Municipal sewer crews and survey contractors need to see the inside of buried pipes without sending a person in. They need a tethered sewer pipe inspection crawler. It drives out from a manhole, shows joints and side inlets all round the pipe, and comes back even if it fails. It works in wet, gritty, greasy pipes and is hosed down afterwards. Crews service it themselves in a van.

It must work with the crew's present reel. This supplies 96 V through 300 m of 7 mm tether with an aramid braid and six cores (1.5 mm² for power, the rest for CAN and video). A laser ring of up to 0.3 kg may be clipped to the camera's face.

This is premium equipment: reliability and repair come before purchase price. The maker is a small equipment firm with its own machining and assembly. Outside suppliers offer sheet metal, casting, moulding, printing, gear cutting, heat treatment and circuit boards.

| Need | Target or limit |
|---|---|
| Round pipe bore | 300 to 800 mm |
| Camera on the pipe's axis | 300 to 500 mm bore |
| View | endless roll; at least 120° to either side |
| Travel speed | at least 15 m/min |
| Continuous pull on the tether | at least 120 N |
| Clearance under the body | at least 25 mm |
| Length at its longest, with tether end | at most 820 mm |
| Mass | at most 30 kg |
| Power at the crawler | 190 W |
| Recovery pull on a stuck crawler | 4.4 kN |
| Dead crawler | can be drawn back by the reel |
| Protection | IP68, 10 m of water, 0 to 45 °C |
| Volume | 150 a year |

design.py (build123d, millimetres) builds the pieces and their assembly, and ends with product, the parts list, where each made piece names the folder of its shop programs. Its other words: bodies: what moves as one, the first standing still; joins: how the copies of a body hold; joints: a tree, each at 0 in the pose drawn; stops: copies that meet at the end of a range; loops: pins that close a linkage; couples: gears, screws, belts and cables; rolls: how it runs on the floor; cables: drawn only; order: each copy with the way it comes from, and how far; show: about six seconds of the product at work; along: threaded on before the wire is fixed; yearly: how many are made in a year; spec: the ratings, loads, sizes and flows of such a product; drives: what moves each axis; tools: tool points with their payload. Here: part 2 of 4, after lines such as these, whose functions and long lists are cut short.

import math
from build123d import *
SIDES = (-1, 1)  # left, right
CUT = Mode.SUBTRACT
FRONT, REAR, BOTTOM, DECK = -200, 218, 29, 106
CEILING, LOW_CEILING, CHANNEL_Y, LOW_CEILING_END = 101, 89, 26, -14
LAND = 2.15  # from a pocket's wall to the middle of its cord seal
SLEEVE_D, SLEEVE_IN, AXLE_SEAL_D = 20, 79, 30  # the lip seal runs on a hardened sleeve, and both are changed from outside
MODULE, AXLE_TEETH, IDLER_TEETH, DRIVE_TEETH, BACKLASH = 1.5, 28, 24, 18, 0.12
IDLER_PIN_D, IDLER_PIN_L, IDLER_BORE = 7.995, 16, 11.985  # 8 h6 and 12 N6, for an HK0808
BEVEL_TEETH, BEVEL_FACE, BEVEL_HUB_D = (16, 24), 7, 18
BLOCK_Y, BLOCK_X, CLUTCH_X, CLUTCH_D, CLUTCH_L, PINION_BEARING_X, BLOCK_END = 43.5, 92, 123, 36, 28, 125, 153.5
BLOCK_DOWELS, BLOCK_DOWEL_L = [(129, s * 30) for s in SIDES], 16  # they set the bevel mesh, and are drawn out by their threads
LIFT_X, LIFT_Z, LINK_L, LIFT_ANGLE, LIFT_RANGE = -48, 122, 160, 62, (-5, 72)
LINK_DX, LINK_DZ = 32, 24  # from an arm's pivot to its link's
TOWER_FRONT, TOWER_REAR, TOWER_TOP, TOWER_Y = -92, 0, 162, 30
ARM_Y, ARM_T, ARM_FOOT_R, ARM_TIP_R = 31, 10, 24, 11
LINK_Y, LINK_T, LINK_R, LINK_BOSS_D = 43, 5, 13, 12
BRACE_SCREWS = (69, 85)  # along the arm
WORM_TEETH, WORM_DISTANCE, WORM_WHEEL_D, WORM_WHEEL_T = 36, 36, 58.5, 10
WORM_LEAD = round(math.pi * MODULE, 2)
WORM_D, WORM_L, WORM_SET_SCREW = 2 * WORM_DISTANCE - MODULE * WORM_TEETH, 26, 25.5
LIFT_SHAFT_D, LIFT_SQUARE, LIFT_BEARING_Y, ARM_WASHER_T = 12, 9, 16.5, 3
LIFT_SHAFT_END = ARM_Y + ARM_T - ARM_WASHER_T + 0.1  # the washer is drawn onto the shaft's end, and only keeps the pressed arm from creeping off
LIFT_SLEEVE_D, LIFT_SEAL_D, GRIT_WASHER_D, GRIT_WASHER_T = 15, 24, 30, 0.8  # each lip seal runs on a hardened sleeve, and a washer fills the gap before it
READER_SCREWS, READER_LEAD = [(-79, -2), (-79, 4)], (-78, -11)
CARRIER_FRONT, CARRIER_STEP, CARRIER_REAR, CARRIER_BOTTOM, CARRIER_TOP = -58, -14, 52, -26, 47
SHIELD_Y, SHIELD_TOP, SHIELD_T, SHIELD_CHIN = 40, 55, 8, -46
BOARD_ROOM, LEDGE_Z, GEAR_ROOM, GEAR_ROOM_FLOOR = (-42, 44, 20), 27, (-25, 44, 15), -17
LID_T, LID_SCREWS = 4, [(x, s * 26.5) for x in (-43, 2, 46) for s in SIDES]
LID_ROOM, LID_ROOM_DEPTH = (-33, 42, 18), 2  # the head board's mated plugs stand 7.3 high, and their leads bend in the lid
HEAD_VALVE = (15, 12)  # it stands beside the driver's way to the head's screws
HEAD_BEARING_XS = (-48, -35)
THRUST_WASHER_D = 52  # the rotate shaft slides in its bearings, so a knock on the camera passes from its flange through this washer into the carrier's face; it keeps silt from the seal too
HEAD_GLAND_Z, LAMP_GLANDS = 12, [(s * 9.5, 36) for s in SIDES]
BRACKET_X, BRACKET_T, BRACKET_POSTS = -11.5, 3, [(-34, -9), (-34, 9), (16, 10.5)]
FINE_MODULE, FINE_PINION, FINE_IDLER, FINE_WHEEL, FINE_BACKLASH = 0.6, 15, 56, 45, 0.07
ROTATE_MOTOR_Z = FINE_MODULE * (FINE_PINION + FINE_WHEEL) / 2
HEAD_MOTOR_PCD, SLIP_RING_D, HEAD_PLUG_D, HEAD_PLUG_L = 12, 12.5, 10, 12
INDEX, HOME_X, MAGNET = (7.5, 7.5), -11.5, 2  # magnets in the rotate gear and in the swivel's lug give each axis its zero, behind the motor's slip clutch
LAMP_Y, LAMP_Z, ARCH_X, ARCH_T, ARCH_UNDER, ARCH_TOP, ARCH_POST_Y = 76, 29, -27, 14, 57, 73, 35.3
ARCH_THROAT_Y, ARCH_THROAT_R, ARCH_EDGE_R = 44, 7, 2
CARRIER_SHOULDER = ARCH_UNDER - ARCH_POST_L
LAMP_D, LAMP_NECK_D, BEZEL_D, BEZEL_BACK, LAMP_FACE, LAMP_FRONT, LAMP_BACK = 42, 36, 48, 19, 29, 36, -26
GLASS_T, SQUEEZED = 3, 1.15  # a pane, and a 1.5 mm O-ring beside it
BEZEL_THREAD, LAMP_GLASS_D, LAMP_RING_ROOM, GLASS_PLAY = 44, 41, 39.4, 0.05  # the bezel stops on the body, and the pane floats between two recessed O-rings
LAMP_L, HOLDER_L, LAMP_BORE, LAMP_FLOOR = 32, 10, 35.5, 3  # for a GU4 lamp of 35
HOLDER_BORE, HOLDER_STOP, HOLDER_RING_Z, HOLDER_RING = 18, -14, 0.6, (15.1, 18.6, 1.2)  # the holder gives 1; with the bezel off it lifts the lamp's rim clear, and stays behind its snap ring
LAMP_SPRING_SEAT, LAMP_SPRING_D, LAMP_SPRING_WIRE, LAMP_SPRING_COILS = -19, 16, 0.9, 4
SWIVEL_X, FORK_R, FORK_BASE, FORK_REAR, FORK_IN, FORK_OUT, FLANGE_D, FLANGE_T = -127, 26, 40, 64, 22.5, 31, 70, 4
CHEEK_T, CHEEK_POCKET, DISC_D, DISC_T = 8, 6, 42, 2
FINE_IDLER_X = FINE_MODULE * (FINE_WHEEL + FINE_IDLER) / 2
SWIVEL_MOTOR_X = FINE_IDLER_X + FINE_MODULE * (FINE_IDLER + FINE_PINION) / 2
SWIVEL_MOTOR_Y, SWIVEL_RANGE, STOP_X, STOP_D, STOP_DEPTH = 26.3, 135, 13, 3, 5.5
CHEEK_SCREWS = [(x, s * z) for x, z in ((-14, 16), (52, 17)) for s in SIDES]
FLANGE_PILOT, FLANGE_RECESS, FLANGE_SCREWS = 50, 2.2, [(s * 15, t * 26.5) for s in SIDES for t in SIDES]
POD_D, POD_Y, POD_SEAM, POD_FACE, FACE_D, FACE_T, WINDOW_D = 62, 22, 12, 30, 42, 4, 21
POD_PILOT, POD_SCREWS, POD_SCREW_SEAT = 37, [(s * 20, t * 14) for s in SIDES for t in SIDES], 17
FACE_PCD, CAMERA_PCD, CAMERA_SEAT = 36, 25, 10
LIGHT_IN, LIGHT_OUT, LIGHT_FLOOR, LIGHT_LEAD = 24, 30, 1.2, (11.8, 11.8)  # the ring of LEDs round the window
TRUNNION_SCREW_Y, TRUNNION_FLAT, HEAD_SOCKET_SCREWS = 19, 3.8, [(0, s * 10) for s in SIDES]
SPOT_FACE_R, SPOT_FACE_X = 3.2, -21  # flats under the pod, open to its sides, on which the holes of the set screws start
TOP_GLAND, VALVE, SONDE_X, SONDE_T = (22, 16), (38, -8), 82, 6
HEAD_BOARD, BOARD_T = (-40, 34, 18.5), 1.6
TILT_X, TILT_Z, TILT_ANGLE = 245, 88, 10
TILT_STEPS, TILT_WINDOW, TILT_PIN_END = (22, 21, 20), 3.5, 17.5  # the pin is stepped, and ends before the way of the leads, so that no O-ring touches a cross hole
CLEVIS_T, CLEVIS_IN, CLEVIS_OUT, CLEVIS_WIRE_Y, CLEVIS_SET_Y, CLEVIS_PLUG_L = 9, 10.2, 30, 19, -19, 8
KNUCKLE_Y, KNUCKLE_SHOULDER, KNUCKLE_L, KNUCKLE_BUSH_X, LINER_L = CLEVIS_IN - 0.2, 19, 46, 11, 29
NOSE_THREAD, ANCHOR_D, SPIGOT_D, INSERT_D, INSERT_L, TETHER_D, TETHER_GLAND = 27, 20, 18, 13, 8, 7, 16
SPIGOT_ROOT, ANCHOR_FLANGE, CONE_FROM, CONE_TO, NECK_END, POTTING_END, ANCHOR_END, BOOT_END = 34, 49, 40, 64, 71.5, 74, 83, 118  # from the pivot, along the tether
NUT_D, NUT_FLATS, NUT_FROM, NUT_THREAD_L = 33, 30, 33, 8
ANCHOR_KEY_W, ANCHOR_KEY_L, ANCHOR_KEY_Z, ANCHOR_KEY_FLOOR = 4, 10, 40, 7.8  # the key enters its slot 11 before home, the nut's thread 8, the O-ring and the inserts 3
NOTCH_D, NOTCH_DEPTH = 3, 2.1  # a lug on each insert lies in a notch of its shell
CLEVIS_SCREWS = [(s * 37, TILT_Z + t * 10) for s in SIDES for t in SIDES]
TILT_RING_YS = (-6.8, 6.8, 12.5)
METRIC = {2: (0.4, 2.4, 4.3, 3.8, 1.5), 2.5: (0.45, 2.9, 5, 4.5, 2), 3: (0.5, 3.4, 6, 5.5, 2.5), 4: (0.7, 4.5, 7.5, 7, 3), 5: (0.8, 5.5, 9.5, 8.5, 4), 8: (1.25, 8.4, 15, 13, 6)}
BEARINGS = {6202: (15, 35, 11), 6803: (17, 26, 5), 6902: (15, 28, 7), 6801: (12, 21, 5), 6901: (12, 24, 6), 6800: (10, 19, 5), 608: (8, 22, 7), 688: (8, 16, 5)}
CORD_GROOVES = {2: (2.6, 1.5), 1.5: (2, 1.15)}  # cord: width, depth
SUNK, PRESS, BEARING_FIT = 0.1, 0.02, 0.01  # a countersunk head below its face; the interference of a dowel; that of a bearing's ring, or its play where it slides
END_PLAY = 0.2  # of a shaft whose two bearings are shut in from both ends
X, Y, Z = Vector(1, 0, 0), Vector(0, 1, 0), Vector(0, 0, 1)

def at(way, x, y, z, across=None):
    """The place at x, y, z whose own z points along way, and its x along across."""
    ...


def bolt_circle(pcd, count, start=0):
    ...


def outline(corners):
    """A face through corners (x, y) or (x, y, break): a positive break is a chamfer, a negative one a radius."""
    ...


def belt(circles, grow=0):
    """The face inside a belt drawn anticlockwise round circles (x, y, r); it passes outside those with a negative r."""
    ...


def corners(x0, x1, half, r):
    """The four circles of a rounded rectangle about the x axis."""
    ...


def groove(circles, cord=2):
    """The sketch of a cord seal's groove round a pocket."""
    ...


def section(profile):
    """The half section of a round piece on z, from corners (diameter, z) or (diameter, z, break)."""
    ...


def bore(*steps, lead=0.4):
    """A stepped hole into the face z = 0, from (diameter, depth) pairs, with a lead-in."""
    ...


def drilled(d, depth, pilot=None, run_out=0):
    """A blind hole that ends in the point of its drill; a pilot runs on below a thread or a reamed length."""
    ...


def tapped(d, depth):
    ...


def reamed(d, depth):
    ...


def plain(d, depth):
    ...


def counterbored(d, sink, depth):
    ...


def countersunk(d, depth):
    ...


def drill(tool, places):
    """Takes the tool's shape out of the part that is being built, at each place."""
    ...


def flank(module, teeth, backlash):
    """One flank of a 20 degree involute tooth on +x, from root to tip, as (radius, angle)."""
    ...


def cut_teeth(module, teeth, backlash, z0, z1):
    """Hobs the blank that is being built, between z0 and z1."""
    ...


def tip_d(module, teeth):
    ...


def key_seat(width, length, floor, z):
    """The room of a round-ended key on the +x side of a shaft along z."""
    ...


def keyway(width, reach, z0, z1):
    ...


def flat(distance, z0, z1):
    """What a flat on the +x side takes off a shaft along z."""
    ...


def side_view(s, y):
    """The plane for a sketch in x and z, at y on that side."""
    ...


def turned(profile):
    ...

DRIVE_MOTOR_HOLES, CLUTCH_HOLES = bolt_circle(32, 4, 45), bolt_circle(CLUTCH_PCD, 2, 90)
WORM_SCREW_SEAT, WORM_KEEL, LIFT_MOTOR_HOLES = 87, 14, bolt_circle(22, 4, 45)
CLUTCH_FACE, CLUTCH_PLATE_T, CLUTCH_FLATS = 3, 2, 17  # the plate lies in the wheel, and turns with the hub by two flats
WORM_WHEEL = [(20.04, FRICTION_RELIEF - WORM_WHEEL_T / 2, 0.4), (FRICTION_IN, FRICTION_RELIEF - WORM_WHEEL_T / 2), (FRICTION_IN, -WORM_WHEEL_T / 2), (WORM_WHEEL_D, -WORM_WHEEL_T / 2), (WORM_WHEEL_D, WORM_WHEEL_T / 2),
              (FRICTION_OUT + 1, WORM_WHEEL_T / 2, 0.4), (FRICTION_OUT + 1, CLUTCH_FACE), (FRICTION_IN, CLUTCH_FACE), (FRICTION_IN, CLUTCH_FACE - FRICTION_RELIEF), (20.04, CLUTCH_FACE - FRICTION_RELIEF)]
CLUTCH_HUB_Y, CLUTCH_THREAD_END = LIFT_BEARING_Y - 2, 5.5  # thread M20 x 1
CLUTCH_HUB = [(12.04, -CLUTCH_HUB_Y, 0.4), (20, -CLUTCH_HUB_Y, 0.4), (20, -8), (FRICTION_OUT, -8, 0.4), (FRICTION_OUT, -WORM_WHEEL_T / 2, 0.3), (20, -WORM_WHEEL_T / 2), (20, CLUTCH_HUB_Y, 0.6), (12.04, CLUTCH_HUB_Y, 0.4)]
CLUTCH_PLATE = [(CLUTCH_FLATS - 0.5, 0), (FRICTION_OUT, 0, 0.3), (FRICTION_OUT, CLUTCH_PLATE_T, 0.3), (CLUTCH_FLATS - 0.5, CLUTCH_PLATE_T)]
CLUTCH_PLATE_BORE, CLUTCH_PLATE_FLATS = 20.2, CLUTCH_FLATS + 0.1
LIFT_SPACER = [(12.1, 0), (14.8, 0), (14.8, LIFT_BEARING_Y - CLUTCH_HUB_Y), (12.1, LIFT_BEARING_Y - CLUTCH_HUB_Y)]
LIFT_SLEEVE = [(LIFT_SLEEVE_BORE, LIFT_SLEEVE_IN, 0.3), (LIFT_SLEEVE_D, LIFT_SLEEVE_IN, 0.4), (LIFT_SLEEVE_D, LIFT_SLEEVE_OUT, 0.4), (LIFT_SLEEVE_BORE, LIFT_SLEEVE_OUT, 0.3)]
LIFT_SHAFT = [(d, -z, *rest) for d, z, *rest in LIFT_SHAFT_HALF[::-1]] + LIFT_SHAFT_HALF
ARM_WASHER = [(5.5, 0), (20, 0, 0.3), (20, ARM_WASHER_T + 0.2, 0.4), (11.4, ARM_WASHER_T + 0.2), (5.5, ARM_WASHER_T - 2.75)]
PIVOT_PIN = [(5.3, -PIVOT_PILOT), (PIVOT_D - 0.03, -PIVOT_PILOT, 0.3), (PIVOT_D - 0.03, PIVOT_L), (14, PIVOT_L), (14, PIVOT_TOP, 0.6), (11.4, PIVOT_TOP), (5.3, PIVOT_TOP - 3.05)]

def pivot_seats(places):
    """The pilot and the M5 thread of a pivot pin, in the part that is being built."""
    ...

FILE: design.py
def make_clutch_hub():
    with BuildPart() as hub:
        revolve(section(CLUTCH_HUB), Axis.Z)
        add(keyway(4.02, 7.8, -CLUTCH_HUB_Y, CLUTCH_HUB_Y), mode=CUT)
        drill(flat(CLUTCH_FLATS / 2, CLUTCH_FACE - 0.5, CLUTCH_HUB_Y), [Rot(0, 0, 90 * s) for s in SIDES])
    return hub.part


def make_clutch_plate():
    with BuildPart() as plate:
        revolve(section(CLUTCH_PLATE), Axis.Z)
        with BuildSketch():
            Circle(CLUTCH_PLATE_BORE / 2)
            Rectangle(CLUTCH_PLATE_BORE + 1, CLUTCH_PLATE_FLATS, mode=Mode.INTERSECT)
        extrude(amount=CLUTCH_PLATE_T, mode=CUT)
    return plate.part


def make_lift_spacer():
    return turned(LIFT_SPACER)


def make_lift_seal_sleeve():
    return turned(LIFT_SLEEVE)


def make_lift_grit_washer():
    return make_sleeve(LIFT_SLEEVE_D + 0.2, GRIT_WASHER_D, GRIT_WASHER_T)


def make_lift_shaft():
    with BuildPart() as shaft:
        revolve(section(LIFT_SHAFT), Axis.Z)
        add(key_seat(4, 20, 3.5, 0), mode=CUT)
        for z0, z1 in ((ARM_Y, LIFT_SHAFT_END), (-LIFT_SHAFT_END, -ARM_Y)):
            drill(flat((LIFT_SQUARE + PRESS) / 2, z0, z1), [Rot(0, 0, 90 * k) for k in range(4)])
        drill(tapped(5, 10), [at(Z * s, 0, 0, s * LIFT_SHAFT_END) for s in SIDES])
    return shaft.part


def make_arm_washer():
    return turned(ARM_WASHER)


def make_lift_arm():
    with BuildPart() as arm:
        extrude(belt([(0, 0, ARM_FOOT_R), (LINK_L, 0, ARM_TIP_R)]), ARM_T, dir=Z)
        fillet(arm.faces().sort_by(Axis.Z)[-1].edges(), 2)
        drill(plain(20.4, ARM_WASHER_T), [Pos(0, 0, ARM_T)])
        Box(LIFT_SQUARE, LIFT_SQUARE, 2 * ARM_T, mode=CUT)
        drill(bore((15, ARM_T - LINK_T), (10, ARM_T), lead=0), [Pos(LINK_L, 0, ARM_T)])
        drill(countersunk(4, ARM_T), [Pos(x, 0, ARM_T) for x in BRACE_SCREWS])
    return arm.part


def make_arm_brace():
    with BuildPart() as brace:
        with BuildSketch(Plane.YZ.offset(BRACE_SCREWS[0] - 7)):
            add(outline([(-16, -ARM_Y), (6, -ARM_Y), (6, -19, 1), (-9, -19, -5.5), (-9, 19, -5.5), (6, 19, 1), (6, ARM_Y), (-16, ARM_Y)]))
        extrude(amount=BRACE_SCREWS[1] - BRACE_SCREWS[0] + 14, dir=X)
        drill(tapped(4, 7.5), [at(Z * s, x, 0, s * ARM_Y) for x in BRACE_SCREWS for s in SIDES])
    return brace.part


def make_lift_link():
    with BuildPart() as link:
        with BuildSketch():
            add(belt([(0, 0, LINK_R), (LINK_L, 0, LINK_R)]))
            with Locations((0, 0), (LINK_L, 0)):
                Circle(10 / 2, mode=CUT)
        extrude(amount=LINK_T)
    return link.part


def make_pivot_pin():
    return turned(PIVOT_PIN)


# ---------------------------------------------------------------- Head carrier and lamps

ARCH_POSTS = [(ARCH_X + ARCH_T / 2, s * ARCH_POST_Y) for s in SIDES]
ARCH_SCREW_SEAT, HEAD_MOTOR_HOLES = ARCH_TOP - 5.5, bolt_circle(HEAD_MOTOR_PCD, 2)
LAMP_GLASS_Z = LAMP_FACE + GLASS_PLAY
LAMP_RING_FLOOR, BEZEL_STEP, BEZEL_LIP = LAMP_GLASS_Z - SQUEEZED, LAMP_GLASS_Z + GLASS_T + GLASS_PLAY, LAMP_GLASS_Z + GLASS_T + SQUEEZED
BEARING_SPACER = [(24, 0), (27.9, 0, 0.3), (27.9, 6, 0.3), (24, 6)]
LAMP_BODY = [(12, LAMP_BACK), (32, LAMP_BACK, 0.6), (32, -1.7 - ARCH_T), (30.4, -1.7 - ARCH_T), (30.4, 0.3 - ARCH_T), (LAMP_NECK_D - 0.05, 0.3 - ARCH_T, 0.5), (LAMP_NECK_D - 0.05, 0), (LAMP_D, 0, 0.5), (LAMP_D, BEZEL_BACK),
             (BEZEL_THREAD, BEZEL_BACK + 1), (BEZEL_THREAD, LAMP_FACE, 0.5), (LAMP_RING_ROOM, LAMP_FACE), (LAMP_RING_ROOM, LAMP_RING_FLOOR), (LAMP_BORE, LAMP_RING_FLOOR), (LAMP_BORE, LAMP_FLOOR), (HOLDER_BORE, LAMP_FLOOR, 0.3),
             (HOLDER_BORE, HOLDER_RING_Z + 1.3), (HOLDER_RING[1], HOLDER_RING_Z + 1.3), (HOLDER_RING[1], HOLDER_RING_Z), (HOLDER_BORE, HOLDER_RING_Z), (HOLDER_BORE, HOLDER_STOP),
             (LAMP_SPRING_D + 0.3, HOLDER_STOP), (LAMP_SPRING_D + 0.3, LAMP_SPRING_SEAT), (12, LAMP_SPRING_SEAT)]  # threads M12 x 1.5, M32 x 1, M44 x 1
LAMP_BEZEL = [(BEZEL_THREAD, BEZEL_BACK), (BEZEL_D, BEZEL_BACK, 1), (BEZEL_D, LAMP_FRONT, -3), (34, LAMP_FRONT, 1), (34, BEZEL_LIP), (LAMP_RING_ROOM, BEZEL_LIP), (LAMP_RING_ROOM, BEZEL_STEP),
              (LAMP_GLASS_D + 0.3, BEZEL_STEP), (LAMP_GLASS_D + 0.3, LAMP_FACE), (BEZEL_THREAD + 0.4, LAMP_FACE), (BEZEL_THREAD + 0.4, LAMP_FACE - 2.5), (BEZEL_THREAD, LAMP_FACE - 2.5)]
LAMP_NUT = [(32, -ARCH_T), (LAMP_D, -ARCH_T, 0.5), (LAMP_D, LAMP_BACK + 1, -3), (32, LAMP_BACK + 1)]


def make_head_carrier():
    with BuildPart() as carrier:
        with BuildSketch(Plane.YZ.offset(CARRIER_FRONT)):
            add(outline([(-SHIELD_Y, SHIELD_TOP, -12), (-SHIELD_Y, SHIELD_CHIN, -34), (SHIELD_Y, SHIELD_CHIN, -34), (SHIELD_Y, SHIELD_TOP, -12)]))
        extrude(amount=CARRIER_STEP - CARRIER_FRONT, dir=X)
        fillet(carrier.faces().sort_by(Axis.X)[0].edges(), 3)
        with Locations((CARRIER_FRONT + SHIELD_T, 0, CARRIER_SHOULDER)):
            Box(CARRIER_REAR, 2 * SHIELD_Y, SHIELD_TOP, align=(Align.MIN, Align.CENTER, Align.MIN), mode=CUT)
        with BuildSketch(Plane.XZ):
            add(outline([(CARRIER_FRONT + SHIELD_T, CARRIER_BOTTOM), (CARRIER_REAR, CARRIER_BOTTOM, -20), (CARRIER_REAR, CARRIER_TOP), (CARRIER_FRONT + SHIELD_T, CARRIER_TOP)]))
        extrude(amount=TOWER_Y, both=True)
        with BuildSketch(Plane.XZ):
            with Locations((LINK_DX, LINK_DZ)):
                Circle(LINK_BOSS_D / 2)
        extrude(amount=LINK_Y - 1, both=True)
        for s in SIDES:
            extrude(side_view(s, SHIELD_Y) * belt([(-46, 35, 3.2), (-28, 35, 3.2)]), 3, dir=Y * -s, mode=CUT)  # finger grip
        extrude(Plane.XY.offset(LEDGE_Z) * belt(corners(*BOARD_ROOM, 5.5)), CARRIER_TOP, dir=Z, mode=CUT)
        for room in (corners(*GEAR_ROOM, 7.5), [(HEAD_VALVE[0], y, 7.5) for y in (0, HEAD_VALVE[1])]):
            extrude(Plane.XY.offset(GEAR_ROOM_FLOOR) * belt(room), LEDGE_Z - GEAR_ROOM_FLOOR, dir=Z, mode=CUT)
        drill(bore((AXLE_SEAL_D, 7.2), (28 - BEARING_FIT, HEAD_BEARING_XS[1] + 7 - CARRIER_FRONT), (22, 40)), [at(-X, CARRIER_FRONT, 0, 0)])  # lip seal, two 6902
        drill(plain(7, CARRIER_STEP - CARRIER_FRONT), [at(-X, CARRIER_FRONT, 0, -math.hypot(*FLANGE_SCREWS[0]))])  # the head's four screws are turned to this hole to take it off
        drill(plain(29.4, 1.3), [at(X, HEAD_BEARING_XS[0], 0, 0)])  # DIN 472 groove
        pivot_seats([at(Y * s, x, s * y, z) for x, y, z in ((0, TOWER_Y, 0), (LINK_DX, LINK_Y - 1, LINK_DZ)) for s in SIDES])
        drill(tapped(3, 7), [Pos(x, y, CARRIER_TOP) for x, y in LID_SCREWS])
        drill(tapped(3, 4), [Pos(x, y, LEDGE_Z) for x, y in BRACKET_POSTS[:2]])
        drill(tapped(5, 11), [Pos(x, y, CARRIER_SHOULDER) for x, y in ARCH_POSTS])
        drill(plain(16, 10), [at(X, CARRIER_REAR, 0, HEAD_GLAND_Z)])  # M16 x 1.5
        drill(plain(12, 10), [at(X, CARRIER_REAR, y, z) for y, z in LAMP_GLANDS])  # M12 x 1.5
        drill(plain(10, GEAR_ROOM_FLOOR - CARRIER_BOTTOM), [at(-Z, *HEAD_VALVE, CARRIER_BOTTOM)])  # M10 x 1
    return carrier.part


def make_carrier_lid():
    with BuildPart() as lid:
        extrude(belt(corners(CARRIER_FRONT + SHIELD_T + 0.5, CARRIER_REAR, TOWER_Y, 3)), LID_T, dir=Z)
        chamfer(lid.faces().sort_by(Axis.Z)[-1].edges(), 0.6)
        extrude(groove(corners(*BOARD_ROOM, 5.5)), CORD_GROOVES[2][1], dir=Z, mode=CUT)
        extrude(belt(corners(*LID_ROOM, 5.5)), LID_ROOM_DEPTH, dir=Z, mode=CUT)
        drill(plain(3.4, LID_T), [Pos(x, y, LID_T) for x, y in LID_SCREWS])
    return lid.part


def make_rotate_bracket():
    with BuildPart() as bracket:
        extrude(Plane.XY.offset(LEDGE_Z) * belt(corners(-39, 32, 14.5, 3)), BRACKET_T, dir=Z)
        with BuildSketch(Plane.YZ.offset(BRACKET_X)):
            add(outline([(-14.5, LEDGE_Z), (-14.5, -9), (14.5, -9), (14.5, LEDGE_Z)]))
        extrude(amount=BRACKET_T, dir=X)
        drill(plain(3.2, BRACKET_T), [Pos(x, y, LEDGE_Z + BRACKET_T) for x, y in BRACKET_POSTS[:2]])
        drill(plain(3, BRACKET_T), [Pos(*BRACKET_POSTS[2], LEDGE_Z + BRACKET_T)])
        drill(plain(6.05, BRACKET_T), [at(-X, BRACKET_X, 0, ROTATE_MOTOR_Z)])
        drill(countersunk(2, BRACKET_T), [at(-X, BRACKET_X, y, ROTATE_MOTOR_Z) for y, _ in HEAD_MOTOR_HOLES])
        extrude(Plane.YZ.offset(BRACKET_X) * belt([(0, z, SLIP_RING_D / 2 + 0.05) for z in (0, -9)]), BRACKET_T, dir=X, mode=CUT)  # drops over the slip ring
        drill(plain(4, BRACKET_T), [at(-X, BRACKET_X, *INDEX)])  # M4 x 0.5
    return bracket.part


def make_head_board():
    with BuildPart() as board:
        with BuildSketch():
            add(belt(corners(*HEAD_BOARD, 4)))
            with Locations(BRACKET_POSTS):
                Circle(3.2 / 2, mode=CUT)
        extrude(amount=BOARD_T)
    return board.part


def make_bearing_spacer():
    return turned(BEARING_SPACER)


def make_head_thrust_washer():
    return make_sleeve(SLEEVE_D + 0.2, THRUST_WASHER_D, GRIT_WASHER_T)


def make_lamp_arch():
    ring, knee, throat = (LAMP_Y, LAMP_Z, 23), (54, ARCH_TOP - 19, 19), (ARCH_THROAT_Y, ARCH_UNDER - ARCH_THROAT_R, -ARCH_THROAT_R)
    left = lambda c: (-c[0], *c[1:])
    with BuildPart() as arch:
        extrude(belt([ring, knee, left(knee), left(ring), left(throat), throat]), ARCH_T, dir=-Z)
        fillet([e for f in arch.faces().filter_by(Plane.XY) for e in f.edges()], ARCH_EDGE_R)
        drill(bore((LAMP_NECK_D, ARCH_T)), [Pos(s * LAMP_Y, LAMP_Z) for s in SIDES])
        drill(counterbored(5, ARCH_TOP - ARCH_SCREW_SEAT, ARCH_TOP - ARCH_UNDER), [at(Y, s * ARCH_POST_Y, ARCH_TOP, -ARCH_T / 2) for s in SIDES])
    return arch.part


def make_lamp_body():
    return turned(LAMP_BODY)


def make_lamp_bezel():
    return turned(LAMP_BEZEL)


def make_lamp_nut():
    with BuildPart() as nut:
        revolve(section(LAMP_NUT), Axis.Z)
        drill(flat(19, LAMP_BACK, -ARCH_T - 4), [Rot(0, 0, 0), Rot(0, 0, 180)])  # 38 across flats
    return nut.part


# ---------------------------------------------------------------- Camera head

FLANGE_X = SWIVEL_X + FORK_REAR  # the rotate shaft's and gear's z is the carrier's x
ROTATE_TEETH, ROTATE_KEY_X, ROTATE_JOURNAL, ROTATE_BORE = (-18.5, -14.5), -20, 15 - BEARING_FIT, 8.3  # the journal takes a seal sleeve like the axles'
ROTATE_SHAFT = [(FLANGE_PILOT - 4, FLANGE_X - 2), (FLANGE_PILOT - 0.04, FLANGE_X - 2, 0.3), (FLANGE_PILOT - 0.04, FLANGE_X), (FLANGE_D, FLANGE_X), (FLANGE_D, FLANGE_X + FLANGE_T, 0.4),
                (ROTATE_JOURNAL, FLANGE_X + FLANGE_T), (ROTATE_JOURNAL, ROTATE_TEETH[1]), (14.3, ROTATE_TEETH[1]), (14.3, ROTATE_TEETH[1] + 1.1), (ROTATE_JOURNAL, ROTATE_TEETH[1] + 1.1),
                (ROTATE_JOURNAL, BRACKET_X - 0.5, 0.3), (ROTATE_BORE, BRACKET_X - 0.5, 0.3), (ROTATE_BORE, FLANGE_X + HEAD_PLUG_L), (HEAD_PLUG_D + 0.2, FLANGE_X + HEAD_PLUG_L), (HEAD_PLUG_D + 0.2, FLANGE_X, 0.5),
                (FLANGE_PILOT - 4, FLANGE_X)]
ROTATE_GEAR = [(15.04, HEAD_BEARING_XS[1] + 7, 0.3), (19, HEAD_BEARING_XS[1] + 7), (19, ROTATE_TEETH[0]), (tip_d(FINE_MODULE, FINE_WHEEL), ROTATE_TEETH[0]), (tip_d(FINE_MODULE, FINE_WHEEL), ROTATE_TEETH[1]), (15.04, ROTATE_TEETH[1], 0.3)]
PINION_T = 4.5
PINION_BORE, PINION_FLAT = 3.04, 1.02
HEAD_PINION = [(0, 0), (tip_d(FINE_MODULE, FINE_PINION), 0), (tip_d(FINE_MODULE, FINE_PINION), PINION_T), (0, PINION_T)]
TRUNNION_END, TRUNNION_RING_Y, TRUNNION_STEP = POD_Y - 9.5, POD_Y - 7.5, POD_Y - 5.5
TRUNNION_NOSE, TRUNNION_SEAT, TRUNNION_FLAT_YS = 8, 9, [TRUNNION_SCREW_Y + s * 1.6 for s in SIDES]  # a trunnion slides out once its set screw is loose; its O-ring passes clear of the screw's hole
TRUNNION = [(TRUNNION_NOSE - 0.03, TRUNNION_END, 0.5), (TRUNNION_NOSE - 0.03, TRUNNION_RING_Y - 0.75), (6.4, TRUNNION_RING_Y - 0.75), (6.4, TRUNNION_RING_Y + 0.75), (TRUNNION_NOSE - 0.03, TRUNNION_RING_Y + 0.75),
            (TRUNNION_NOSE - 0.03, TRUNNION_STEP), (TRUNNION_SEAT - 0.03, TRUNNION_STEP, 0.3), (TRUNNION_SEAT - 0.03, POD_Y),
            (10 - BEARING_FIT, POD_Y, 0.2), (10 - BEARING_FIT, FORK_OUT + END_PLAY / 2), (12.6, FORK_OUT + END_PLAY / 2), (12.6, FORK_OUT + 0.5)]  # z is the distance from the middle plane
SWIVEL_GEAR = [(0, TRUNNION_END), *TRUNNION, (tip_d(FINE_MODULE, FINE_WHEEL), FORK_OUT + 0.5), (tip_d(FINE_MODULE, FINE_WHEEL), FORK_OUT + 0.5 + PINION_T), (0, FORK_OUT + 0.5 + PINION_T)]
HOLLOW_TRUNNION = [(4, TRUNNION_END, 0.4), *TRUNNION, (29, FORK_OUT + 0.5), (29, FORK_OUT + 2.5), (4, FORK_OUT + 2.5, 1.5)]
SWIVEL_IDLER = [(6.04, 0.1), (10, 0.1), (10, 0.7), (tip_d(FINE_MODULE, FINE_IDLER), 0.7), (tip_d(FINE_MODULE, FINE_IDLER), CHEEK_POCKET - 0.7), (10, CHEEK_POCKET - 0.7), (10, CHEEK_POCKET - 0.1), (6.04, CHEEK_POCKET - 0.1)]
IDLER_POST = [(3.1, 0), (6, 0, 0.2), (6, CHEEK_POCKET, 0.2), (3.1, CHEEK_POCKET)]
CHEEK_DISC = [(3.4, 0), (DISC_D, 0), (DISC_D, DISC_T, 1.2), (6.9, DISC_T), (3.4, DISC_T - 1.75)]
CHEEK_ROOM = [(0, 0, 15), (FINE_IDLER_X, 0, 18), (SWIVEL_MOTOR_X, 0, 8.3), (FINE_IDLER_X, 0, 18)]
POD = [(0, -POD_D / 2), (POD_D, -POD_D / 2, -POD_D / 2), (POD_D, POD_SEAM, 0.3), (POD_PILOT + 4.2, POD_SEAM), (POD_PILOT + 4.2, POD_SEAM - SQUEEZED), (POD_PILOT, POD_SEAM - SQUEEZED), (POD_PILOT, 5.5), (24, 5.5), (24, -12), (0, -12)]
WINDOW_SEAT = POD_FACE - GLASS_T - 2 * SQUEEZED
POD_FRONT = [(17, CAMERA_SEAT), (POD_PILOT - 0.05, CAMERA_SEAT, 0.3), (POD_PILOT - 0.05, POD_SEAM), (POD_D, POD_SEAM, 0.3), (POD_D, POD_SEAM + 8, -14), (FACE_D + 2, POD_FACE), (27.6, POD_FACE), (27.6, WINDOW_SEAT), (17, WINDOW_SEAT)]
FACE_RING = [(WINDOW_D, 0), (FACE_D, 0), (FACE_D, FACE_T, 0.5), (WINDOW_D, FACE_T, 0.5)]
FACE_HOLES, CAMERA_HOLES = bolt_circle(FACE_PCD, 4), bolt_circle(CAMERA_PCD, 2)


def make_fork():
    with BuildPart() as fork:
        with BuildSketch(Plane.XZ):
            add(outline([(-FORK_R, -FORK_R, -FORK_R), (FORK_REAR, -FORK_R), (FORK_REAR, FORK_R), (-FORK_R, FORK_R, -FORK_R)]))
        extrude(amount=FORK_OUT, both=True)
        with BuildSketch(Plane.YZ.offset(FORK_BASE)) as base:
            Circle(FLANGE_D / 2)
            Rectangle(2 * FORK_OUT, FLANGE_D + 1, mode=Mode.INTERSECT)
            Rectangle(2 * FORK_OUT, 2 * FORK_R)
            fillet(base.vertices().filter_by(lambda v: FORK_IN < abs(v.X) < FORK_OUT - 1), 8.5)
        extrude(amount=FORK_REAR - FORK_BASE, dir=X)
        extrude(belt(corners(-2 * FORK_R, FORK_BASE, FORK_IN, 7.5)), FLANGE_D, both=True, mode=CUT)
        drill(bore((FLANGE_PILOT + 4.2, SQUEEZED), (FLANGE_PILOT, FLANGE_RECESS), lead=0), [at(X, FORK_REAR, 0, 0)])
        extrude(Plane.YZ.offset(FORK_REAR) * belt([(0, 0, 5.5), (17, 0, 5.5)]), FORK_REAR - SWIVEL_MOTOR_X, dir=-X, mode=CUT)  # way of the leads
        drill(plain(16.5, FORK_OUT + SWIVEL_MOTOR_Y), [at(Y, SWIVEL_MOTOR_X, FORK_OUT, 0)])
        drill(plain(6.05, 5), [at(-Y, SWIVEL_MOTOR_X, -FORK_OUT, 0)])
        drill(countersunk(2, 5), [at(-Y, SWIVEL_MOTOR_X, -FORK_OUT, z) for z, _ in HEAD_MOTOR_HOLES])
        for s in SIDES:
            drill(bore((19 - BEARING_FIT, 5), (15, 5.3), (12.4, 7.2), (10.3, 10), lead=0.3), [at(Y * s, 0, s * FORK_OUT, 0)])  # 6800, O-ring
            drill(tapped(3, 5), [at(Y * s, FINE_IDLER_X, s * FORK_OUT, 0)])
            drill(tapped(2.5, 5.8), [at(Y * s, x, s * FORK_OUT, z) for x, z in CHEEK_SCREWS])
        drill(reamed(STOP_D - PRESS, STOP_DEPTH), [at(Y, STOP_X, FORK_OUT, 0)])
        drill(tapped(3, 6), [at(X, FORK_REAR, y, z) for y, z in FLANGE_SCREWS])
        drill(tapped(2, 5), [at(X, FORK_REAR - FLANGE_RECESS, y, z) for y, z in HEAD_SOCKET_SCREWS])
    return fork.part


def make_cheek_cover():
    with BuildPart() as cover:
        extrude(outline([(-FORK_R, -FORK_R, -FORK_R), (FORK_REAR, -FORK_R, -20), (FORK_REAR, FORK_R, -20), (-FORK_R, FORK_R, -FORK_R)]), CHEEK_T, dir=Z)
        fillet(cover.faces().sort_by(Axis.Z)[-1].edges(), 4)
        extrude(belt(CHEEK_ROOM), CHEEK_POCKET, dir=Z, mode=CUT)
        extrude(groove(CHEEK_ROOM, 1.5), CORD_GROOVES[1.5][1], dir=Z, mode=CUT)
        drill(counterbored(2.5, 3, CHEEK_T), [Pos(x, y, CHEEK_T) for x, y in CHEEK_SCREWS])
        drill(bore((6.4, 0.75), (3.2, CHEEK_T), lead=0), [Pos(FINE_IDLER_X, 0, CHEEK_T)])
    return cover.part


def make_cheek_disc():
    return turned(CHEEK_DISC)


def make_rotate_shaft():
    with BuildPart() as shaft:
        revolve(section(ROTATE_SHAFT), Axis.Z)
        add(key_seat(2, 8, 6.3, ROTATE_KEY_X), mode=CUT)
        drill(countersunk(3, FLANGE_T), [Pos(z, y, FLANGE_X + FLANGE_T) for y, z in FLANGE_SCREWS])
    return shaft.part


def make_rotate_gear():
    with BuildPart() as wheel:
        revolve(section(ROTATE_GEAR), Axis.Z)
        cut_teeth(FINE_MODULE, FINE_WHEEL, FINE_BACKLASH, *ROTATE_TEETH)
        add(keyway(2.02, 8.5, ROTATE_GEAR[0][1], ROTATE_TEETH[1]), mode=CUT)
        drill(drilled(MAGNET + 0.1, MAGNET), [Pos(INDEX[1], -INDEX[0], ROTATE_TEETH[1])])
    return wheel.part


def make_head_pinion():
    with BuildPart() as pinion:
        revolve(section(HEAD_PINION), Axis.Z)
        cut_teeth(FINE_MODULE, FINE_PINION, FINE_BACKLASH, 0, PINION_T)
        with BuildSketch():
            Circle(PINION_BORE / 2)
            with Locations((PINION_FLAT, 0)):
                Rectangle(1, PINION_BORE, align=(Align.MIN, Align.CENTER), mode=CUT)
        extrude(amount=PINION_T, mode=CUT)
    return pinion.part


def make_swivel_idler():
    with BuildPart() as idler:
        revolve(section(SWIVEL_IDLER), Axis.Z)
        cut_teeth(FINE_MODULE, FINE_IDLER, FINE_BACKLASH, 0, CHEEK_POCKET)
    return idler.part


def make_idler_post():
    return turned(IDLER_POST)


def make_swivel_gear():
    with BuildPart() as wheel:
        revolve(section(SWIVEL_GEAR), Axis.Z)
        cut_teeth(FINE_MODULE, FINE_WHEEL, FINE_BACKLASH, FORK_OUT + 0.5, FORK_OUT + 0.5 + PINION_T)
        drill(flat(TRUNNION_FLAT, *TRUNNION_FLAT_YS), [Rot(0, 0, -90)])
    return wheel.part


def make_hollow_trunnion():
    lug = math.radians(SWIVEL_RANGE + 1) + math.asin(STOP_D / 2 / STOP_X)  # the lug's flanks meet the stop pin
    with BuildPart() as trunnion:
        revolve(section(HOLLOW_TRUNNION), Axis.Z)
        with BuildSketch(Plane.XY.offset(FORK_OUT + 0.5)) as waste:
            Circle(20)
            Circle(8, mode=CUT)
            Polygon((0, 0), *[(40 * math.cos(lug), -s * 40 * math.sin(lug)) for s in SIDES], align=None, mode=CUT)
            fillet(waste.vertices().filter_by(lambda v: math.hypot(v.X, v.Y) < 9), 2.6)
        extrude(amount=2, mode=CUT)
        drill(flat(TRUNNION_FLAT, *TRUNNION_FLAT_YS), [Rot(0, 0, 90)])
        drill(plain(MAGNET + 0.1, MAGNET), [Pos(HOME_X, 0, FORK_OUT + 2.5)])
    return trunnion.part


def make_camera_pod():
    """z points out of the lens."""
    with BuildPart() as pod:
        revolve(section(POD), Axis.Z)
        drill(flat(POD_Y, -POD_D, POD_D), [Rot(0, 0, 90 * s) for s in SIDES])
        drill(plain(TRUNNION_SEAT, POD_Y - TRUNNION_STEP + 0.2), [at(Y * s, 0, s * POD_Y, 0) for s in SIDES])
        drill(bore((TRUNNION_NOSE, TRUNNION_STEP - 1)), [at(Y * s, 0, s * (TRUNNION_STEP - 0.2), 0) for s in SIDES])
        with BuildSketch(Plane.YZ.offset(SPOT_FACE_X)):
            add([belt([(s * y, 0, SPOT_FACE_R) for y in (TRUNNION_SCREW_Y, POD_D / 2)]) for s in SIDES])
        extrude(amount=POD_D / 2, dir=-X, mode=CUT)
        drill(bore((3.4, POD_D / 2 - 12), (3, POD_D / 2), lead=0), [at(-X, -POD_D / 2, s * TRUNNION_SCREW_Y, 0) for s in SIDES])
        drill(tapped(2.5, 5.8), [Pos(x, y, POD_SEAM) for x, y in POD_SCREWS])
    return pod.part


def make_pod_front():
    with BuildPart() as front:
        revolve(section(POD_FRONT), Axis.Z)
        drill(flat(POD_Y, 0, POD_D), [Rot(0, 0, 90 * s) for s in SIDES])
        drill(counterbored(2.5, POD_FACE - POD_SCREW_SEAT, POD_FACE), [Pos(x, y, POD_FACE) for x, y in POD_SCREWS])
        drill(tapped(2, 5.8), [Pos(x, y, POD_FACE) for x, y in FACE_HOLES])
        drill(tapped(2, 4.8), [at(-Z, x, y, CAMERA_SEAT) for x, y in CAMERA_HOLES])
        drill(bore((4.4, 0.75), (2, POD_FACE - CAMERA_SEAT), lead=0), [Pos(*LIGHT_LEAD, POD_FACE)])  # the ring light's lead, and its O-ring
    return front.part


def light_ring(play):
    """The sketch of the ring light, with the tab for its lead."""
    with BuildSketch(Plane.XY.offset(LIGHT_FLOOR)) as ring:
        Circle(LIGHT_OUT / 2 + play)
        with Locations(LIGHT_LEAD):
            Circle(2.5 + play)
        Circle(LIGHT_IN / 2 - play, mode=CUT)
    return ring.sketch


def make_face_ring():
    with BuildPart() as ring:
        revolve(section(FACE_RING), Axis.Z)
        extrude(light_ring(0.2), FACE_T, dir=Z, mode=CUT)
        drill(plain(2, FACE_T), [Pos(*LIGHT_LEAD, FACE_T)])
        drill(countersunk(2, FACE_T), [Pos(x, y, FACE_T) for x, y in FACE_HOLES])
    return ring.part

# ---------------------------------------------------------------- Tether connector

TILT_REACH = TILT_X - REAR - CLEVIS_T  # from the pivot to the clevis's base, which stops the knuckle flat and upright


def ring_groove(d, z):
    """The corners of the groove for a 1.5 mm O-ring, on a shaft that runs in a bore of d."""
    return [(d - 0.04, z - 1), (d - 2.4, z - 1), (d - 2.4, z + 1), (d - 0.04, z + 1)]


TILT_PIN = [(0, -CLEVIS_OUT), (TILT_STEPS[0] - 0.04, -CLEVIS_OUT, 0.5), (TILT_STEPS[0] - 0.04, -CLEVIS_IN, 0.3), (TILT_STEPS[1] - 0.04, -CLEVIS_IN), *ring_groove(TILT_STEPS[1], TILT_RING_YS[0]),
            (TILT_STEPS[1] - 0.04, TILT_WINDOW - 0.5, 0.3), (TILT_STEPS[2] - 0.04, TILT_WINDOW - 0.5), *[corner for y in TILT_RING_YS[1:] for corner in ring_groove(TILT_STEPS[2], y)],
            (TILT_STEPS[2] - 0.04, TILT_PIN_END, 0.5), (12.5, TILT_PIN_END, 1), (12.5, -TILT_WINDOW - 0.5), (0, -TILT_WINDOW - 0.5)]
# The tether's pull passes from its aramid braid, spread and potted in the anchor's cone, through flange and nut into the knuckle; the contacts take none of it
# Its jacket ends at the cone, lies 10 deep in the resin, and is squeezed by the gland behind that
CONTACTS = KNUCKLE_SHOULDER + INSERT_L  # where the two inserts meet
ANCHOR_RING_Z, NUT_THREAD_FROM, TAIL_THREAD_FROM = CONTACTS + 4, KNUCKLE_L - NUT_THREAD_L, ANCHOR_END - 8.5
KNUCKLE_BLANK = [(0, -TILT_REACH), (42, -TILT_REACH), (42, KNUCKLE_SHOULDER), (NOSE_THREAD - 2.3, KNUCKLE_SHOULDER), (NOSE_THREAD - 2.3, KNUCKLE_SHOULDER + 3), (NOSE_THREAD, KNUCKLE_SHOULDER + 3),
                 (NOSE_THREAD, KNUCKLE_L, 0.9), (ANCHOR_D + 0.1, KNUCKLE_L, 0.5), (ANCHOR_D + 0.1, SPIGOT_ROOT - 0.5), (SPIGOT_D, SPIGOT_ROOT - 0.5, 0.5), (SPIGOT_D, CONTACTS - 0.5),
                 (INSERT_D + 0.05, CONTACTS - 0.5, 0.3), (INSERT_D + 0.05, KNUCKLE_SHOULDER), (7, KNUCKLE_SHOULDER), (7, 6), (0, 6)]
POTTED_BORE = [(TETHER_GLAND - 1.5, NECK_END), (10, NECK_END), (10, CONE_TO), (12.5, CONE_FROM), (12.5, CONTACTS + INSERT_L)]
TETHER_ANCHOR = [(INSERT_D + 0.05, CONTACTS, 0.3), (SPIGOT_D - 0.04, CONTACTS, 0.5), *ring_groove(SPIGOT_D, ANCHOR_RING_Z), (SPIGOT_D - 0.04, SPIGOT_ROOT), (ANCHOR_D, SPIGOT_ROOT, 0.3), (ANCHOR_D, KNUCKLE_L),
                 (NOSE_THREAD - 2, KNUCKLE_L), (NOSE_THREAD - 2, ANCHOR_FLANGE), (ANCHOR_D, ANCHOR_FLANGE), (ANCHOR_D, ANCHOR_END, 0.3), (TETHER_GLAND, ANCHOR_END), (TETHER_GLAND, TAIL_THREAD_FROM),
                 (TETHER_GLAND - 1.5, TAIL_THREAD_FROM), *POTTED_BORE, (INSERT_D + 0.05, CONTACTS + INSERT_L)]  # thread M16 x 1.5
TETHER_NUT = [(NOSE_THREAD, NUT_THREAD_FROM), (NOSE_THREAD + 0.4, NUT_THREAD_FROM), (NOSE_THREAD + 0.4, NUT_FROM), (NUT_D, NUT_FROM, 0.8), (NUT_D, ANCHOR_FLANGE + 4, 1), (ANCHOR_D + 0.2, ANCHOR_FLANGE + 4, 0.3),
              (ANCHOR_D + 0.2, ANCHOR_FLANGE), (NOSE_THREAD + 0.4, ANCHOR_FLANGE), (NOSE_THREAD + 0.4, KNUCKLE_L), (NOSE_THREAD, KNUCKLE_L)]  # thread M27 x 1.5; its skirt covers the key's slot


def make_tether_clevis():
    with BuildPart() as clevis:
        with BuildSketch(Plane.YZ.offset(REAR)):
            with Locations((0, TILT_Z)):
                RectangleRounded(88, 2 * (DECK - TILT_Z), 6)
        extrude(amount=CLEVIS_T, dir=X)
        for s in SIDES:
            cheek = outline([(REAR + CLEVIS_T, TILT_Z - 16), (TILT_X + 16, TILT_Z - 16, -16), (TILT_X + 16, TILT_Z + 16, -16), (REAR + CLEVIS_T, TILT_Z + 16)])
            extrude(side_view(s, CLEVIS_IN) * cheek, CLEVIS_OUT - CLEVIS_IN, dir=Y * s)
        drill(bore((TILT_STEPS[0], CLEVIS_OUT), lead=0.5), [at(-Y, TILT_X, -CLEVIS_OUT, TILT_Z)])
        drill(bore((TILT_STEPS[2], CLEVIS_OUT - CLEVIS_PLUG_L - CLEVIS_IN + 0.5), lead=0.5), [at(-Y, TILT_X, CLEVIS_IN, TILT_Z)])
        drill(plain(10, CLEVIS_PLUG_L), [at(Y, TILT_X, CLEVIS_OUT, TILT_Z)])  # M10 x 1; the leads are guided round their corner through here
        drill(bore((12, SQUEEZED), (6, TILT_X - REAR), lead=0), [at(-X, REAR, CLEVIS_WIRE_Y, TILT_Z)])
        drill(plain(5.5, CLEVIS_T), [at(-X, REAR, y, z) for y, z in CLEVIS_SCREWS])
        drill(plain(4, 16), [Pos(TILT_X, CLEVIS_SET_Y, TILT_Z + 16)])
    return clevis.part


def make_tether_knuckle():
    """z runs along the tether, x upward, y to the left."""
    with BuildPart() as knuckle:
        revolve(section(KNUCKLE_BLANK), Axis.Z)
        drill(flat(KNUCKLE_Y, -TILT_REACH, KNUCKLE_SHOULDER), [Rot(0, 0, 90 * s) for s in SIDES])
        with BuildSketch(Plane.XZ):
            add(outline([(-15, -TILT_REACH), (TILT_REACH, -TILT_REACH, -TILT_REACH - 2), (TILT_REACH, KNUCKLE_L), (-15, KNUCKLE_L)]))
        extrude(amount=NOSE_THREAD, both=True, mode=Mode.INTERSECT)
        drill(bore((TILT_STEPS[1] + 0.02, KNUCKLE_Y + TILT_WINDOW + 0.5), lead=0.5), [at(Y, 0, KNUCKLE_Y, 0)])
        drill(bore((TILT_STEPS[2] + 0.02, KNUCKLE_Y)), [at(Y, 0, -TILT_WINDOW - 0.5, 0), at(-Y, 0, -KNUCKLE_Y, 0)])
        add(key_seat(ANCHOR_KEY_W + 0.1, 2 * (KNUCKLE_L - SPIGOT_ROOT - 0.5), ANCHOR_KEY_FLOOR, KNUCKLE_L), mode=CUT)  # the slot ends before the O-ring's bore
        drill(plain(NOTCH_D, NOTCH_DEPTH), [Pos(-INSERT_D / 2, 0, CONTACTS)])
    return knuckle.part


def make_tether_anchor():
    with BuildPart() as anchor:
        revolve(section(TETHER_ANCHOR), Axis.Z)
        add(key_seat(ANCHOR_KEY_W - PRESS, ANCHOR_KEY_L, ANCHOR_KEY_FLOOR, ANCHOR_KEY_Z), mode=CUT)  # P9, for a key to DIN 6885
        drill(plain(NOTCH_D, NOTCH_DEPTH), [at(-Z, INSERT_D / 2, 0, CONTACTS)])
    return anchor.part


def make_tether_nut():
    with BuildPart() as nut:
        revolve(section(TETHER_NUT), Axis.Z)
        drill(flat(NUT_FLATS / 2, ANCHOR_FLANGE - 2, ANCHOR_END), [Rot(0, 0, 90 * s) for s in SIDES])
    return nut.part


def make_tilt_pin():
    """z runs to the right, x upward, y to the rear."""
    with BuildPart() as pin:
        revolve(section(TILT_PIN), Axis.Z)
        drill(flat(3, -TILT_WINDOW, TILT_WINDOW), [Rot(0, 0, 45)])  # the leads swing in this window
        add(flat(10, CLEVIS_SET_Y - 3, CLEVIS_SET_Y + 3), mode=CUT)
    return pin.part



DRIVE_MOTOR = dict(d=42, gearhead=50, can=67, encoder=14, boss=(25, 2.5), holes=DRIVE_MOTOR_HOLES, thread=4, deep=8, shaft=(8, 22), flat=(3, 16))
LIFT_MOTOR = dict(d=28, gearhead=33, can=38, encoder=0, boss=(16, 2), holes=LIFT_MOTOR_HOLES, thread=3, deep=5, shaft=(6, 16), flat=(2.5, 12))
HEAD_MOTOR = dict(d=16, gearhead=17, can=17, encoder=6, boss=(6, 1.5), holes=HEAD_MOTOR_HOLES, thread=2, deep=4, shaft=(3, 9.5), flat=(1, 7))
GLANDS = {12: (14, 19, 5), 16: (18, 21, 8)}  # thread: across flats, height, cable
GLAND_THREAD, CONVERTER_FOOT, POST_THREAD, SOCKET_EAR, SLIP_RING_L, INDEX_SWITCH_L, INDEX_REACH = 6, 2, 4, 1.8, 25, 20, 1.5
SPRING_T, SPRING_FITTED, RING_NUT_T, SONDE_COIL_X = 2.25, 2.7, 6, SONDE_X - 2  # the clutch is greased and run in, and the ring nut then set until it slips at a measured 18 N m
BOOT_ROOT, BOOT_GRIP = [(13, 8), (13, 17), (11, 17), (11, GLANDS[TETHER_GLAND][1])], 0.4  # the gland's cap squeezes the boot's root onto the tether's jacket


def hexagon(across_flats, z0, z1, mode=CUT):
    with BuildSketch(Plane.XY.offset(z0)) as sketch:
        RegularPolygon(across_flats / 2, 6, major_radius=False)
    extrude(sketch.sketch, z1 - z0, dir=Z, mode=mode)


def make_screw(d, length, head, key, top):
    with BuildPart() as screw:
        revolve(section([(0, -length), (d, -length, 0.12 * d), *head, (0, top)]), Axis.Z)
        hexagon(key, top - min(0.5 * d, length - 1), top)
    return screw.part


def make_cap_screw(d, length):  # ISO 4762
    return make_screw(d, length, [(d, 0), (METRIC[d][3], 0), (METRIC[d][3], d, 0.1 * d)], METRIC[d][4], d)


def make_sunk_screw(d, length):  # ISO 10642
    return make_screw(d, length, [(d, -0.62 * d), (2.24 * d, 0)], 0.625 * d, 0)


def make_button_screw(d, length):  # ISO 7380
    return make_screw(d, length, [(d, 0), (1.9 * d, 0), (1.9 * d, 0.08 * d), (1.67 * d, 0.32 * d), (0.93 * d, 0.55 * d)], round(0.62 * d), 0.55 * d)


def make_sealing_screw(length):  # ISO 10642, M3, with a groove in the cone for its ring
    return make_screw(3, length, [(3, -1.86), (4.1, -1.31), (3.24, -0.88), (4.76, -0.12), (5.62, -0.55), (6.72, 0)], 2, 0)


def make_set_screw(d, length):  # ISO 4026
    return make_screw(d, length, [(d, 0)], d / 2, 0)


def make_dowel(d, length):
    return turned([(0, 0), (d, 0, 0.08 * d), (d, length, 0.08 * d), (0, length)])


def make_pull_dowel():  # ISO 8735, with an M4 thread
    return turned([(0, 0), (6, 0, 0.8), (6, BLOCK_DOWEL_L, 0.4), (3.3, BLOCK_DOWEL_L, 0.4), (3.3, BLOCK_DOWEL_L - 10), (0, BLOCK_DOWEL_L - 11)])


def make_sleeve(inside, outside, length):
    return turned([(inside, 0), (outside, 0), (outside, length), (inside, length)])


def make_key(width, length):  # DIN 6885 A
    with BuildPart() as key:
        extrude(belt([(s * (length - width) / 2, 0, width / 2) for s in SIDES]), width, dir=Z)
    return key.part


def make_circlip(inside, outside, thickness):  # DIN 471 and 472, with the gap at -y
    with BuildPart() as clip:
        with BuildSketch():
            Circle(outside / 2)
            Circle(inside / 2, mode=CUT)
            Rectangle(inside / 4, outside, align=(Align.CENTER, Align.MAX), mode=CUT)
        extrude(amount=thickness)
    return clip.part


def make_inner_ring(number):
    d, outside, width = BEARINGS[number]
    rim = d + 0.32 * (outside - d)
    return turned([(d, 0, 0.3), (rim, 0), (rim, width), (d, width, 0.3)])


def make_outer_ring(number):
    d, outside, width = BEARINGS[number]
    rim = d + 0.32 * (outside - d) + 0.6
    return turned([(rim, 0), (outside, 0, 0.3), (outside, width, 0.3), (rim, width)])


def make_needle_cup():  # HK0808
    return turned([(8.6, 0), (12, 0, 0.4), (12, 8, 0.4), (8.6, 8), (8.6, 7.5), (11, 7.5), (11, 0.5), (8.6, 0.5)])


def make_needles():
    return Pos(0, 0, 0.6) * make_sleeve(IDLER_PIN_D, 10.94, 6.8)


def make_bush():
    return turned([(8.03, -4.5), (10, -4.5, 0.4), (10, 0), (15, 0), (15, 1), (8.03, 1)])


def make_lead_bush(inside, outside, length, flange):
    return turned([(inside, -length), (outside, -length, 0.3), (outside, 0), (flange, 0), (flange, 1), (inside, 1, 0.4)])


def make_lip_seal(d, outside):  # one lip holds the water out, the other the air in
    half = [(outside, 0, 0.4), (outside - 2.6, 0), (outside - 2.6, 2.8), (d + 4.2, 2.8), (d + 4.2, 0.3), (d + 2.6, 0.3), (d, 1.5), (d + 2.6, 3)]
    return turned(half + [(across, 7 - z, *rest) for across, z, *rest in half[::-1]])


def make_o_ring(inside, cord):
    with BuildPart() as ring:
        Torus((inside + cord) / 2, cord / 2)
    return ring.part


def make_cord_seal(circles, cord=2):  # cords and O-rings are drawn round, though their grooves squeeze them by a fifth to a quarter
    """An endless cord, as it lies in a groove that rises from z = 0."""
    path = (Pos(0, 0, CORD_GROOVES[cord][1] / 2) * belt(circles, LAND)).outer_wire()
    with BuildPart() as seal:
        with BuildSketch(Plane(path @ 0, z_dir=path % 0)):
            Circle(cord / 2)
        sweep(path=path)
    return seal.part


def make_pane(d):
    return turned([(0, 0), (d, 0, 0.3), (d, GLASS_T, 0.3), (0, GLASS_T)])


def make_gear_motor(d, gearhead, can, encoder, boss, holes, thread, deep, shaft, flat):
    end = -gearhead - can
    rear = [(0, end - encoder), (0.9 * d, end - encoder, 0.5), (0.9 * d, end)] if encoder else [(0, end)]
    with BuildPart() as case:
        revolve(section([*rear, (d - 0.2, end), (d - 0.2, -gearhead), (d, -gearhead), (d, 0, 0.4), (boss[0], 0), boss, (shaft[0] + 0.2, boss[1]), (shaft[0] + 0.2, -deep), (0, -deep)]), Axis.Z)
        drill(plain(thread, deep), [Pos(x, y) for x, y in holes])
        with Locations((0, -0.2 * d, end - encoder)):
            Box(0.36 * d, 0.12 * d, 0.2 * d)  # plug
    return case.part


def make_motor_shaft(motor):
    d, length = motor["shaft"]
    with BuildPart() as shaft:
        revolve(section([(0, 0.1 - motor["deep"]), (d, 0.1 - motor["deep"]), (d, length, 0.05 * d), (0, length)]), Axis.Z)
        add(flat(motor["flat"][0], length - motor["flat"][1], length), mode=CUT)
    return shaft.part


def make_clutch_coil():  # z = 0 is its mounting face
    with BuildPart() as coil:
        revolve(section([(24.2, -CLUTCH_L), (CLUTCH_D, -CLUTCH_L, 0.5), (CLUTCH_D, 0, 0.5), (24.2, 0)]), Axis.Z)
        drill(plain(3, 8), [Pos(x, y) for x, y in CLUTCH_HOLES])
    return coil.part


def make_clutch_rotor():
    with BuildPart() as rotor:
        revolve(section([(0, -CLUTCH_L - 1), (24, -CLUTCH_L - 1), (24, -0.5), (0, -0.5)]), Axis.Z)
        with BuildSketch():
            Circle(8.02 / 2)
            with Locations((3.01, 0)):
                Rectangle(2, 8, align=(Align.MIN, Align.CENTER), mode=CUT)
        extrude(amount=-CLUTCH_L - 1, mode=CUT)
    return rotor.part


def make_bevel_gear(teeth, other, d, back, pin):
    """The apex is the origin; a tooth and the cross pin lie on +x."""
    cone, reach = math.atan2(teeth, other), MODULE * math.hypot(teeth, other) / 2
    side, toe = flank(MODULE, teeth / math.cos(cone), 2 * BACKLASH), 1 - BEVEL_FACE / reach
    heel = lambda r, a=0: Vector(r * math.cos(a) * math.cos(cone), r * math.sin(a), reach / math.cos(cone) - r * math.cos(a) * math.sin(cone))
    side = [(side[0][0] - 0.4, side[0][1]), *side[-3:]]
    points = [heel(r, a) for r, a in side] + [heel(r, -a) for r, a in side[::-1]]
    tooth = Solid.make_loft([Wire.make_polygon([p * scale for p in points]) for scale in (toe + 0.005, 0.995)], ruled=True)
    root, under = heel(side[0][0] + 0.4), heel(side[0][0] - 1.6)
    with BuildPart() as wheel:
        revolve(section([(d, toe * under.Z), *[(2 * p.X, p.Z) for p in (under * toe, root * toe, root, under)], (BEVEL_HUB_D, under.Z + 0.5), (BEVEL_HUB_D, back, 0.4), (d, back)]), Axis.Z)
        add([Rot(0, 0, 360 * k / teeth) * tooth for k in range(teeth)])
        drill(plain(3, BEVEL_HUB_D + 2), [at(X, BEVEL_HUB_D / 2 + 1, 0, pin)])
    return wheel.part


def make_worm_wheel():  # hobbed to wrap its worm, so that the flanks bear along a line; each gap is lofted through five sections
    side, pitch_r, root_r = flank(MODULE, WORM_TEETH, BACKLASH), MODULE * WORM_TEETH / 2, WORM_D / 2 + 1.25 * MODULE
    side = [(r, math.pi / WORM_TEETH - a) for r, a in side] + [(WORM_WHEEL_D / 2, 0.95 * math.pi / WORM_TEETH)]
    across = Wire.make_polygon([(r * math.cos(a), s * r * math.sin(a)) for s in SIDES for r, a in side[::s]])
    wrap = [math.asin(WORM_WHEEL_T / 2 / root_r) * k / 1.9 for k in range(-2, 3)]
    gap = Solid.make_loft([Rot(0, 0, math.degrees(WORM_LEAD * math.asin(2 * root_r * math.sin(a) / WORM_D) / math.tau / pitch_r)) * Pos(root_r * (1 - math.cos(a)), 0, root_r * math.sin(a)) * across for a in wrap])
    with BuildPart() as wheel:
        revolve(section(WORM_WHEEL), Axis.Z)
        Torus(WORM_DISTANCE, WORM_D / 2 - MODULE, mode=CUT)
        drill(gap, [Rot(0, 0, 360 * (k + 0.5) / WORM_TEETH) for k in range(WORM_TEETH)])
    return wheel.part


def make_disc_spring():  # DIN 2093, as fitted
    return turned([(37, 0), (40, 0), (40, SPRING_T), (23.4, SPRING_FITTED), (20.4, SPRING_FITTED), (20.4, SPRING_FITTED - SPRING_T)])


def make_ring_nut():  # DIN 981
    with BuildPart() as nut:
        revolve(section([(20, 0), (32, 0, 0.8), (32, RING_NUT_T, 0.8), (20, RING_NUT_T)]), Axis.Z)
        with PolarLocations(16, 4):
            Box(4, 4, 3 * RING_NUT_T, mode=CUT)
    return nut.part


def make_encoder_reader():
    with BuildPart() as reader:
        extrude(side_view(-1, 8.5) * outline([(-79.5, CEILING), (-70, CEILING), (-60, 110.3), (-63.5, 115.3), (-79.5, 108)]), 5, dir=-Y)
        with Locations((READER_SCREWS[0][0], -1, CEILING + 1)):
            Box(5, 16, 2)
        drill(plain(2.4, 2), [Pos(x, y, CEILING + 2) for x, y in READER_SCREWS])
    return reader.part


def make_slip_ring():
    return turned([(8.1, 0), (SLIP_RING_D, 0, 0.3), (SLIP_RING_D, SLIP_RING_L, 0.5), (0, SLIP_RING_L), (0, 6), (8.1, 6)])


def make_slip_ring_rotor():
    return turned([(0, -8), (7.95, -8, 0.4), (7.95, 5.9), (0, 5.9)])


def make_head_socket():  # its leads leave sideways
    with BuildPart() as socket:
        revolve(section([(0, -1.8), (10.9, -1.8, 0.3), (10.9, SOCKET_EAR), (7, SOCKET_EAR), (7, 9, 0.5), (0, 9)]), Axis.Z)
        extrude(belt([(x, y, 3) for x, y in HEAD_SOCKET_SCREWS]), SOCKET_EAR, dir=Z)
        add(flat(2.9, SOCKET_EAR, 9), mode=CUT)
        drill(countersunk(2, SOCKET_EAR), [Pos(x, y, SOCKET_EAR) for x, y in HEAD_SOCKET_SCREWS])
    return socket.part


def make_head_plug():
    with BuildPart() as plug:
        revolve(section([(0, 0), (HEAD_PLUG_D, 0), (HEAD_PLUG_D, HEAD_PLUG_L, 0.3), (0, HEAD_PLUG_L)]), Axis.Z)
        with BuildSketch():
            Circle(7.1 / 2)
            with Locations((2.95, 0)):
                Rectangle(1, 7, align=(Align.MIN, Align.CENTER), mode=CUT)
        extrude(amount=9 - FLANGE_RECESS, mode=CUT)
    return plug.part


def make_index_switch():  # its hexagon seats on the bracket, and sets the gap to the magnet
    with BuildPart() as switch:
        revolve(section([(0, 0), (4, 0, 0.3), (4, INDEX_SWITCH_L), (0, INDEX_SWITCH_L)]), Axis.Z)
        hexagon(6, INDEX_REACH + BRACKET_T, INDEX_REACH + BRACKET_T + 3, Mode.ADD)
    return switch.part
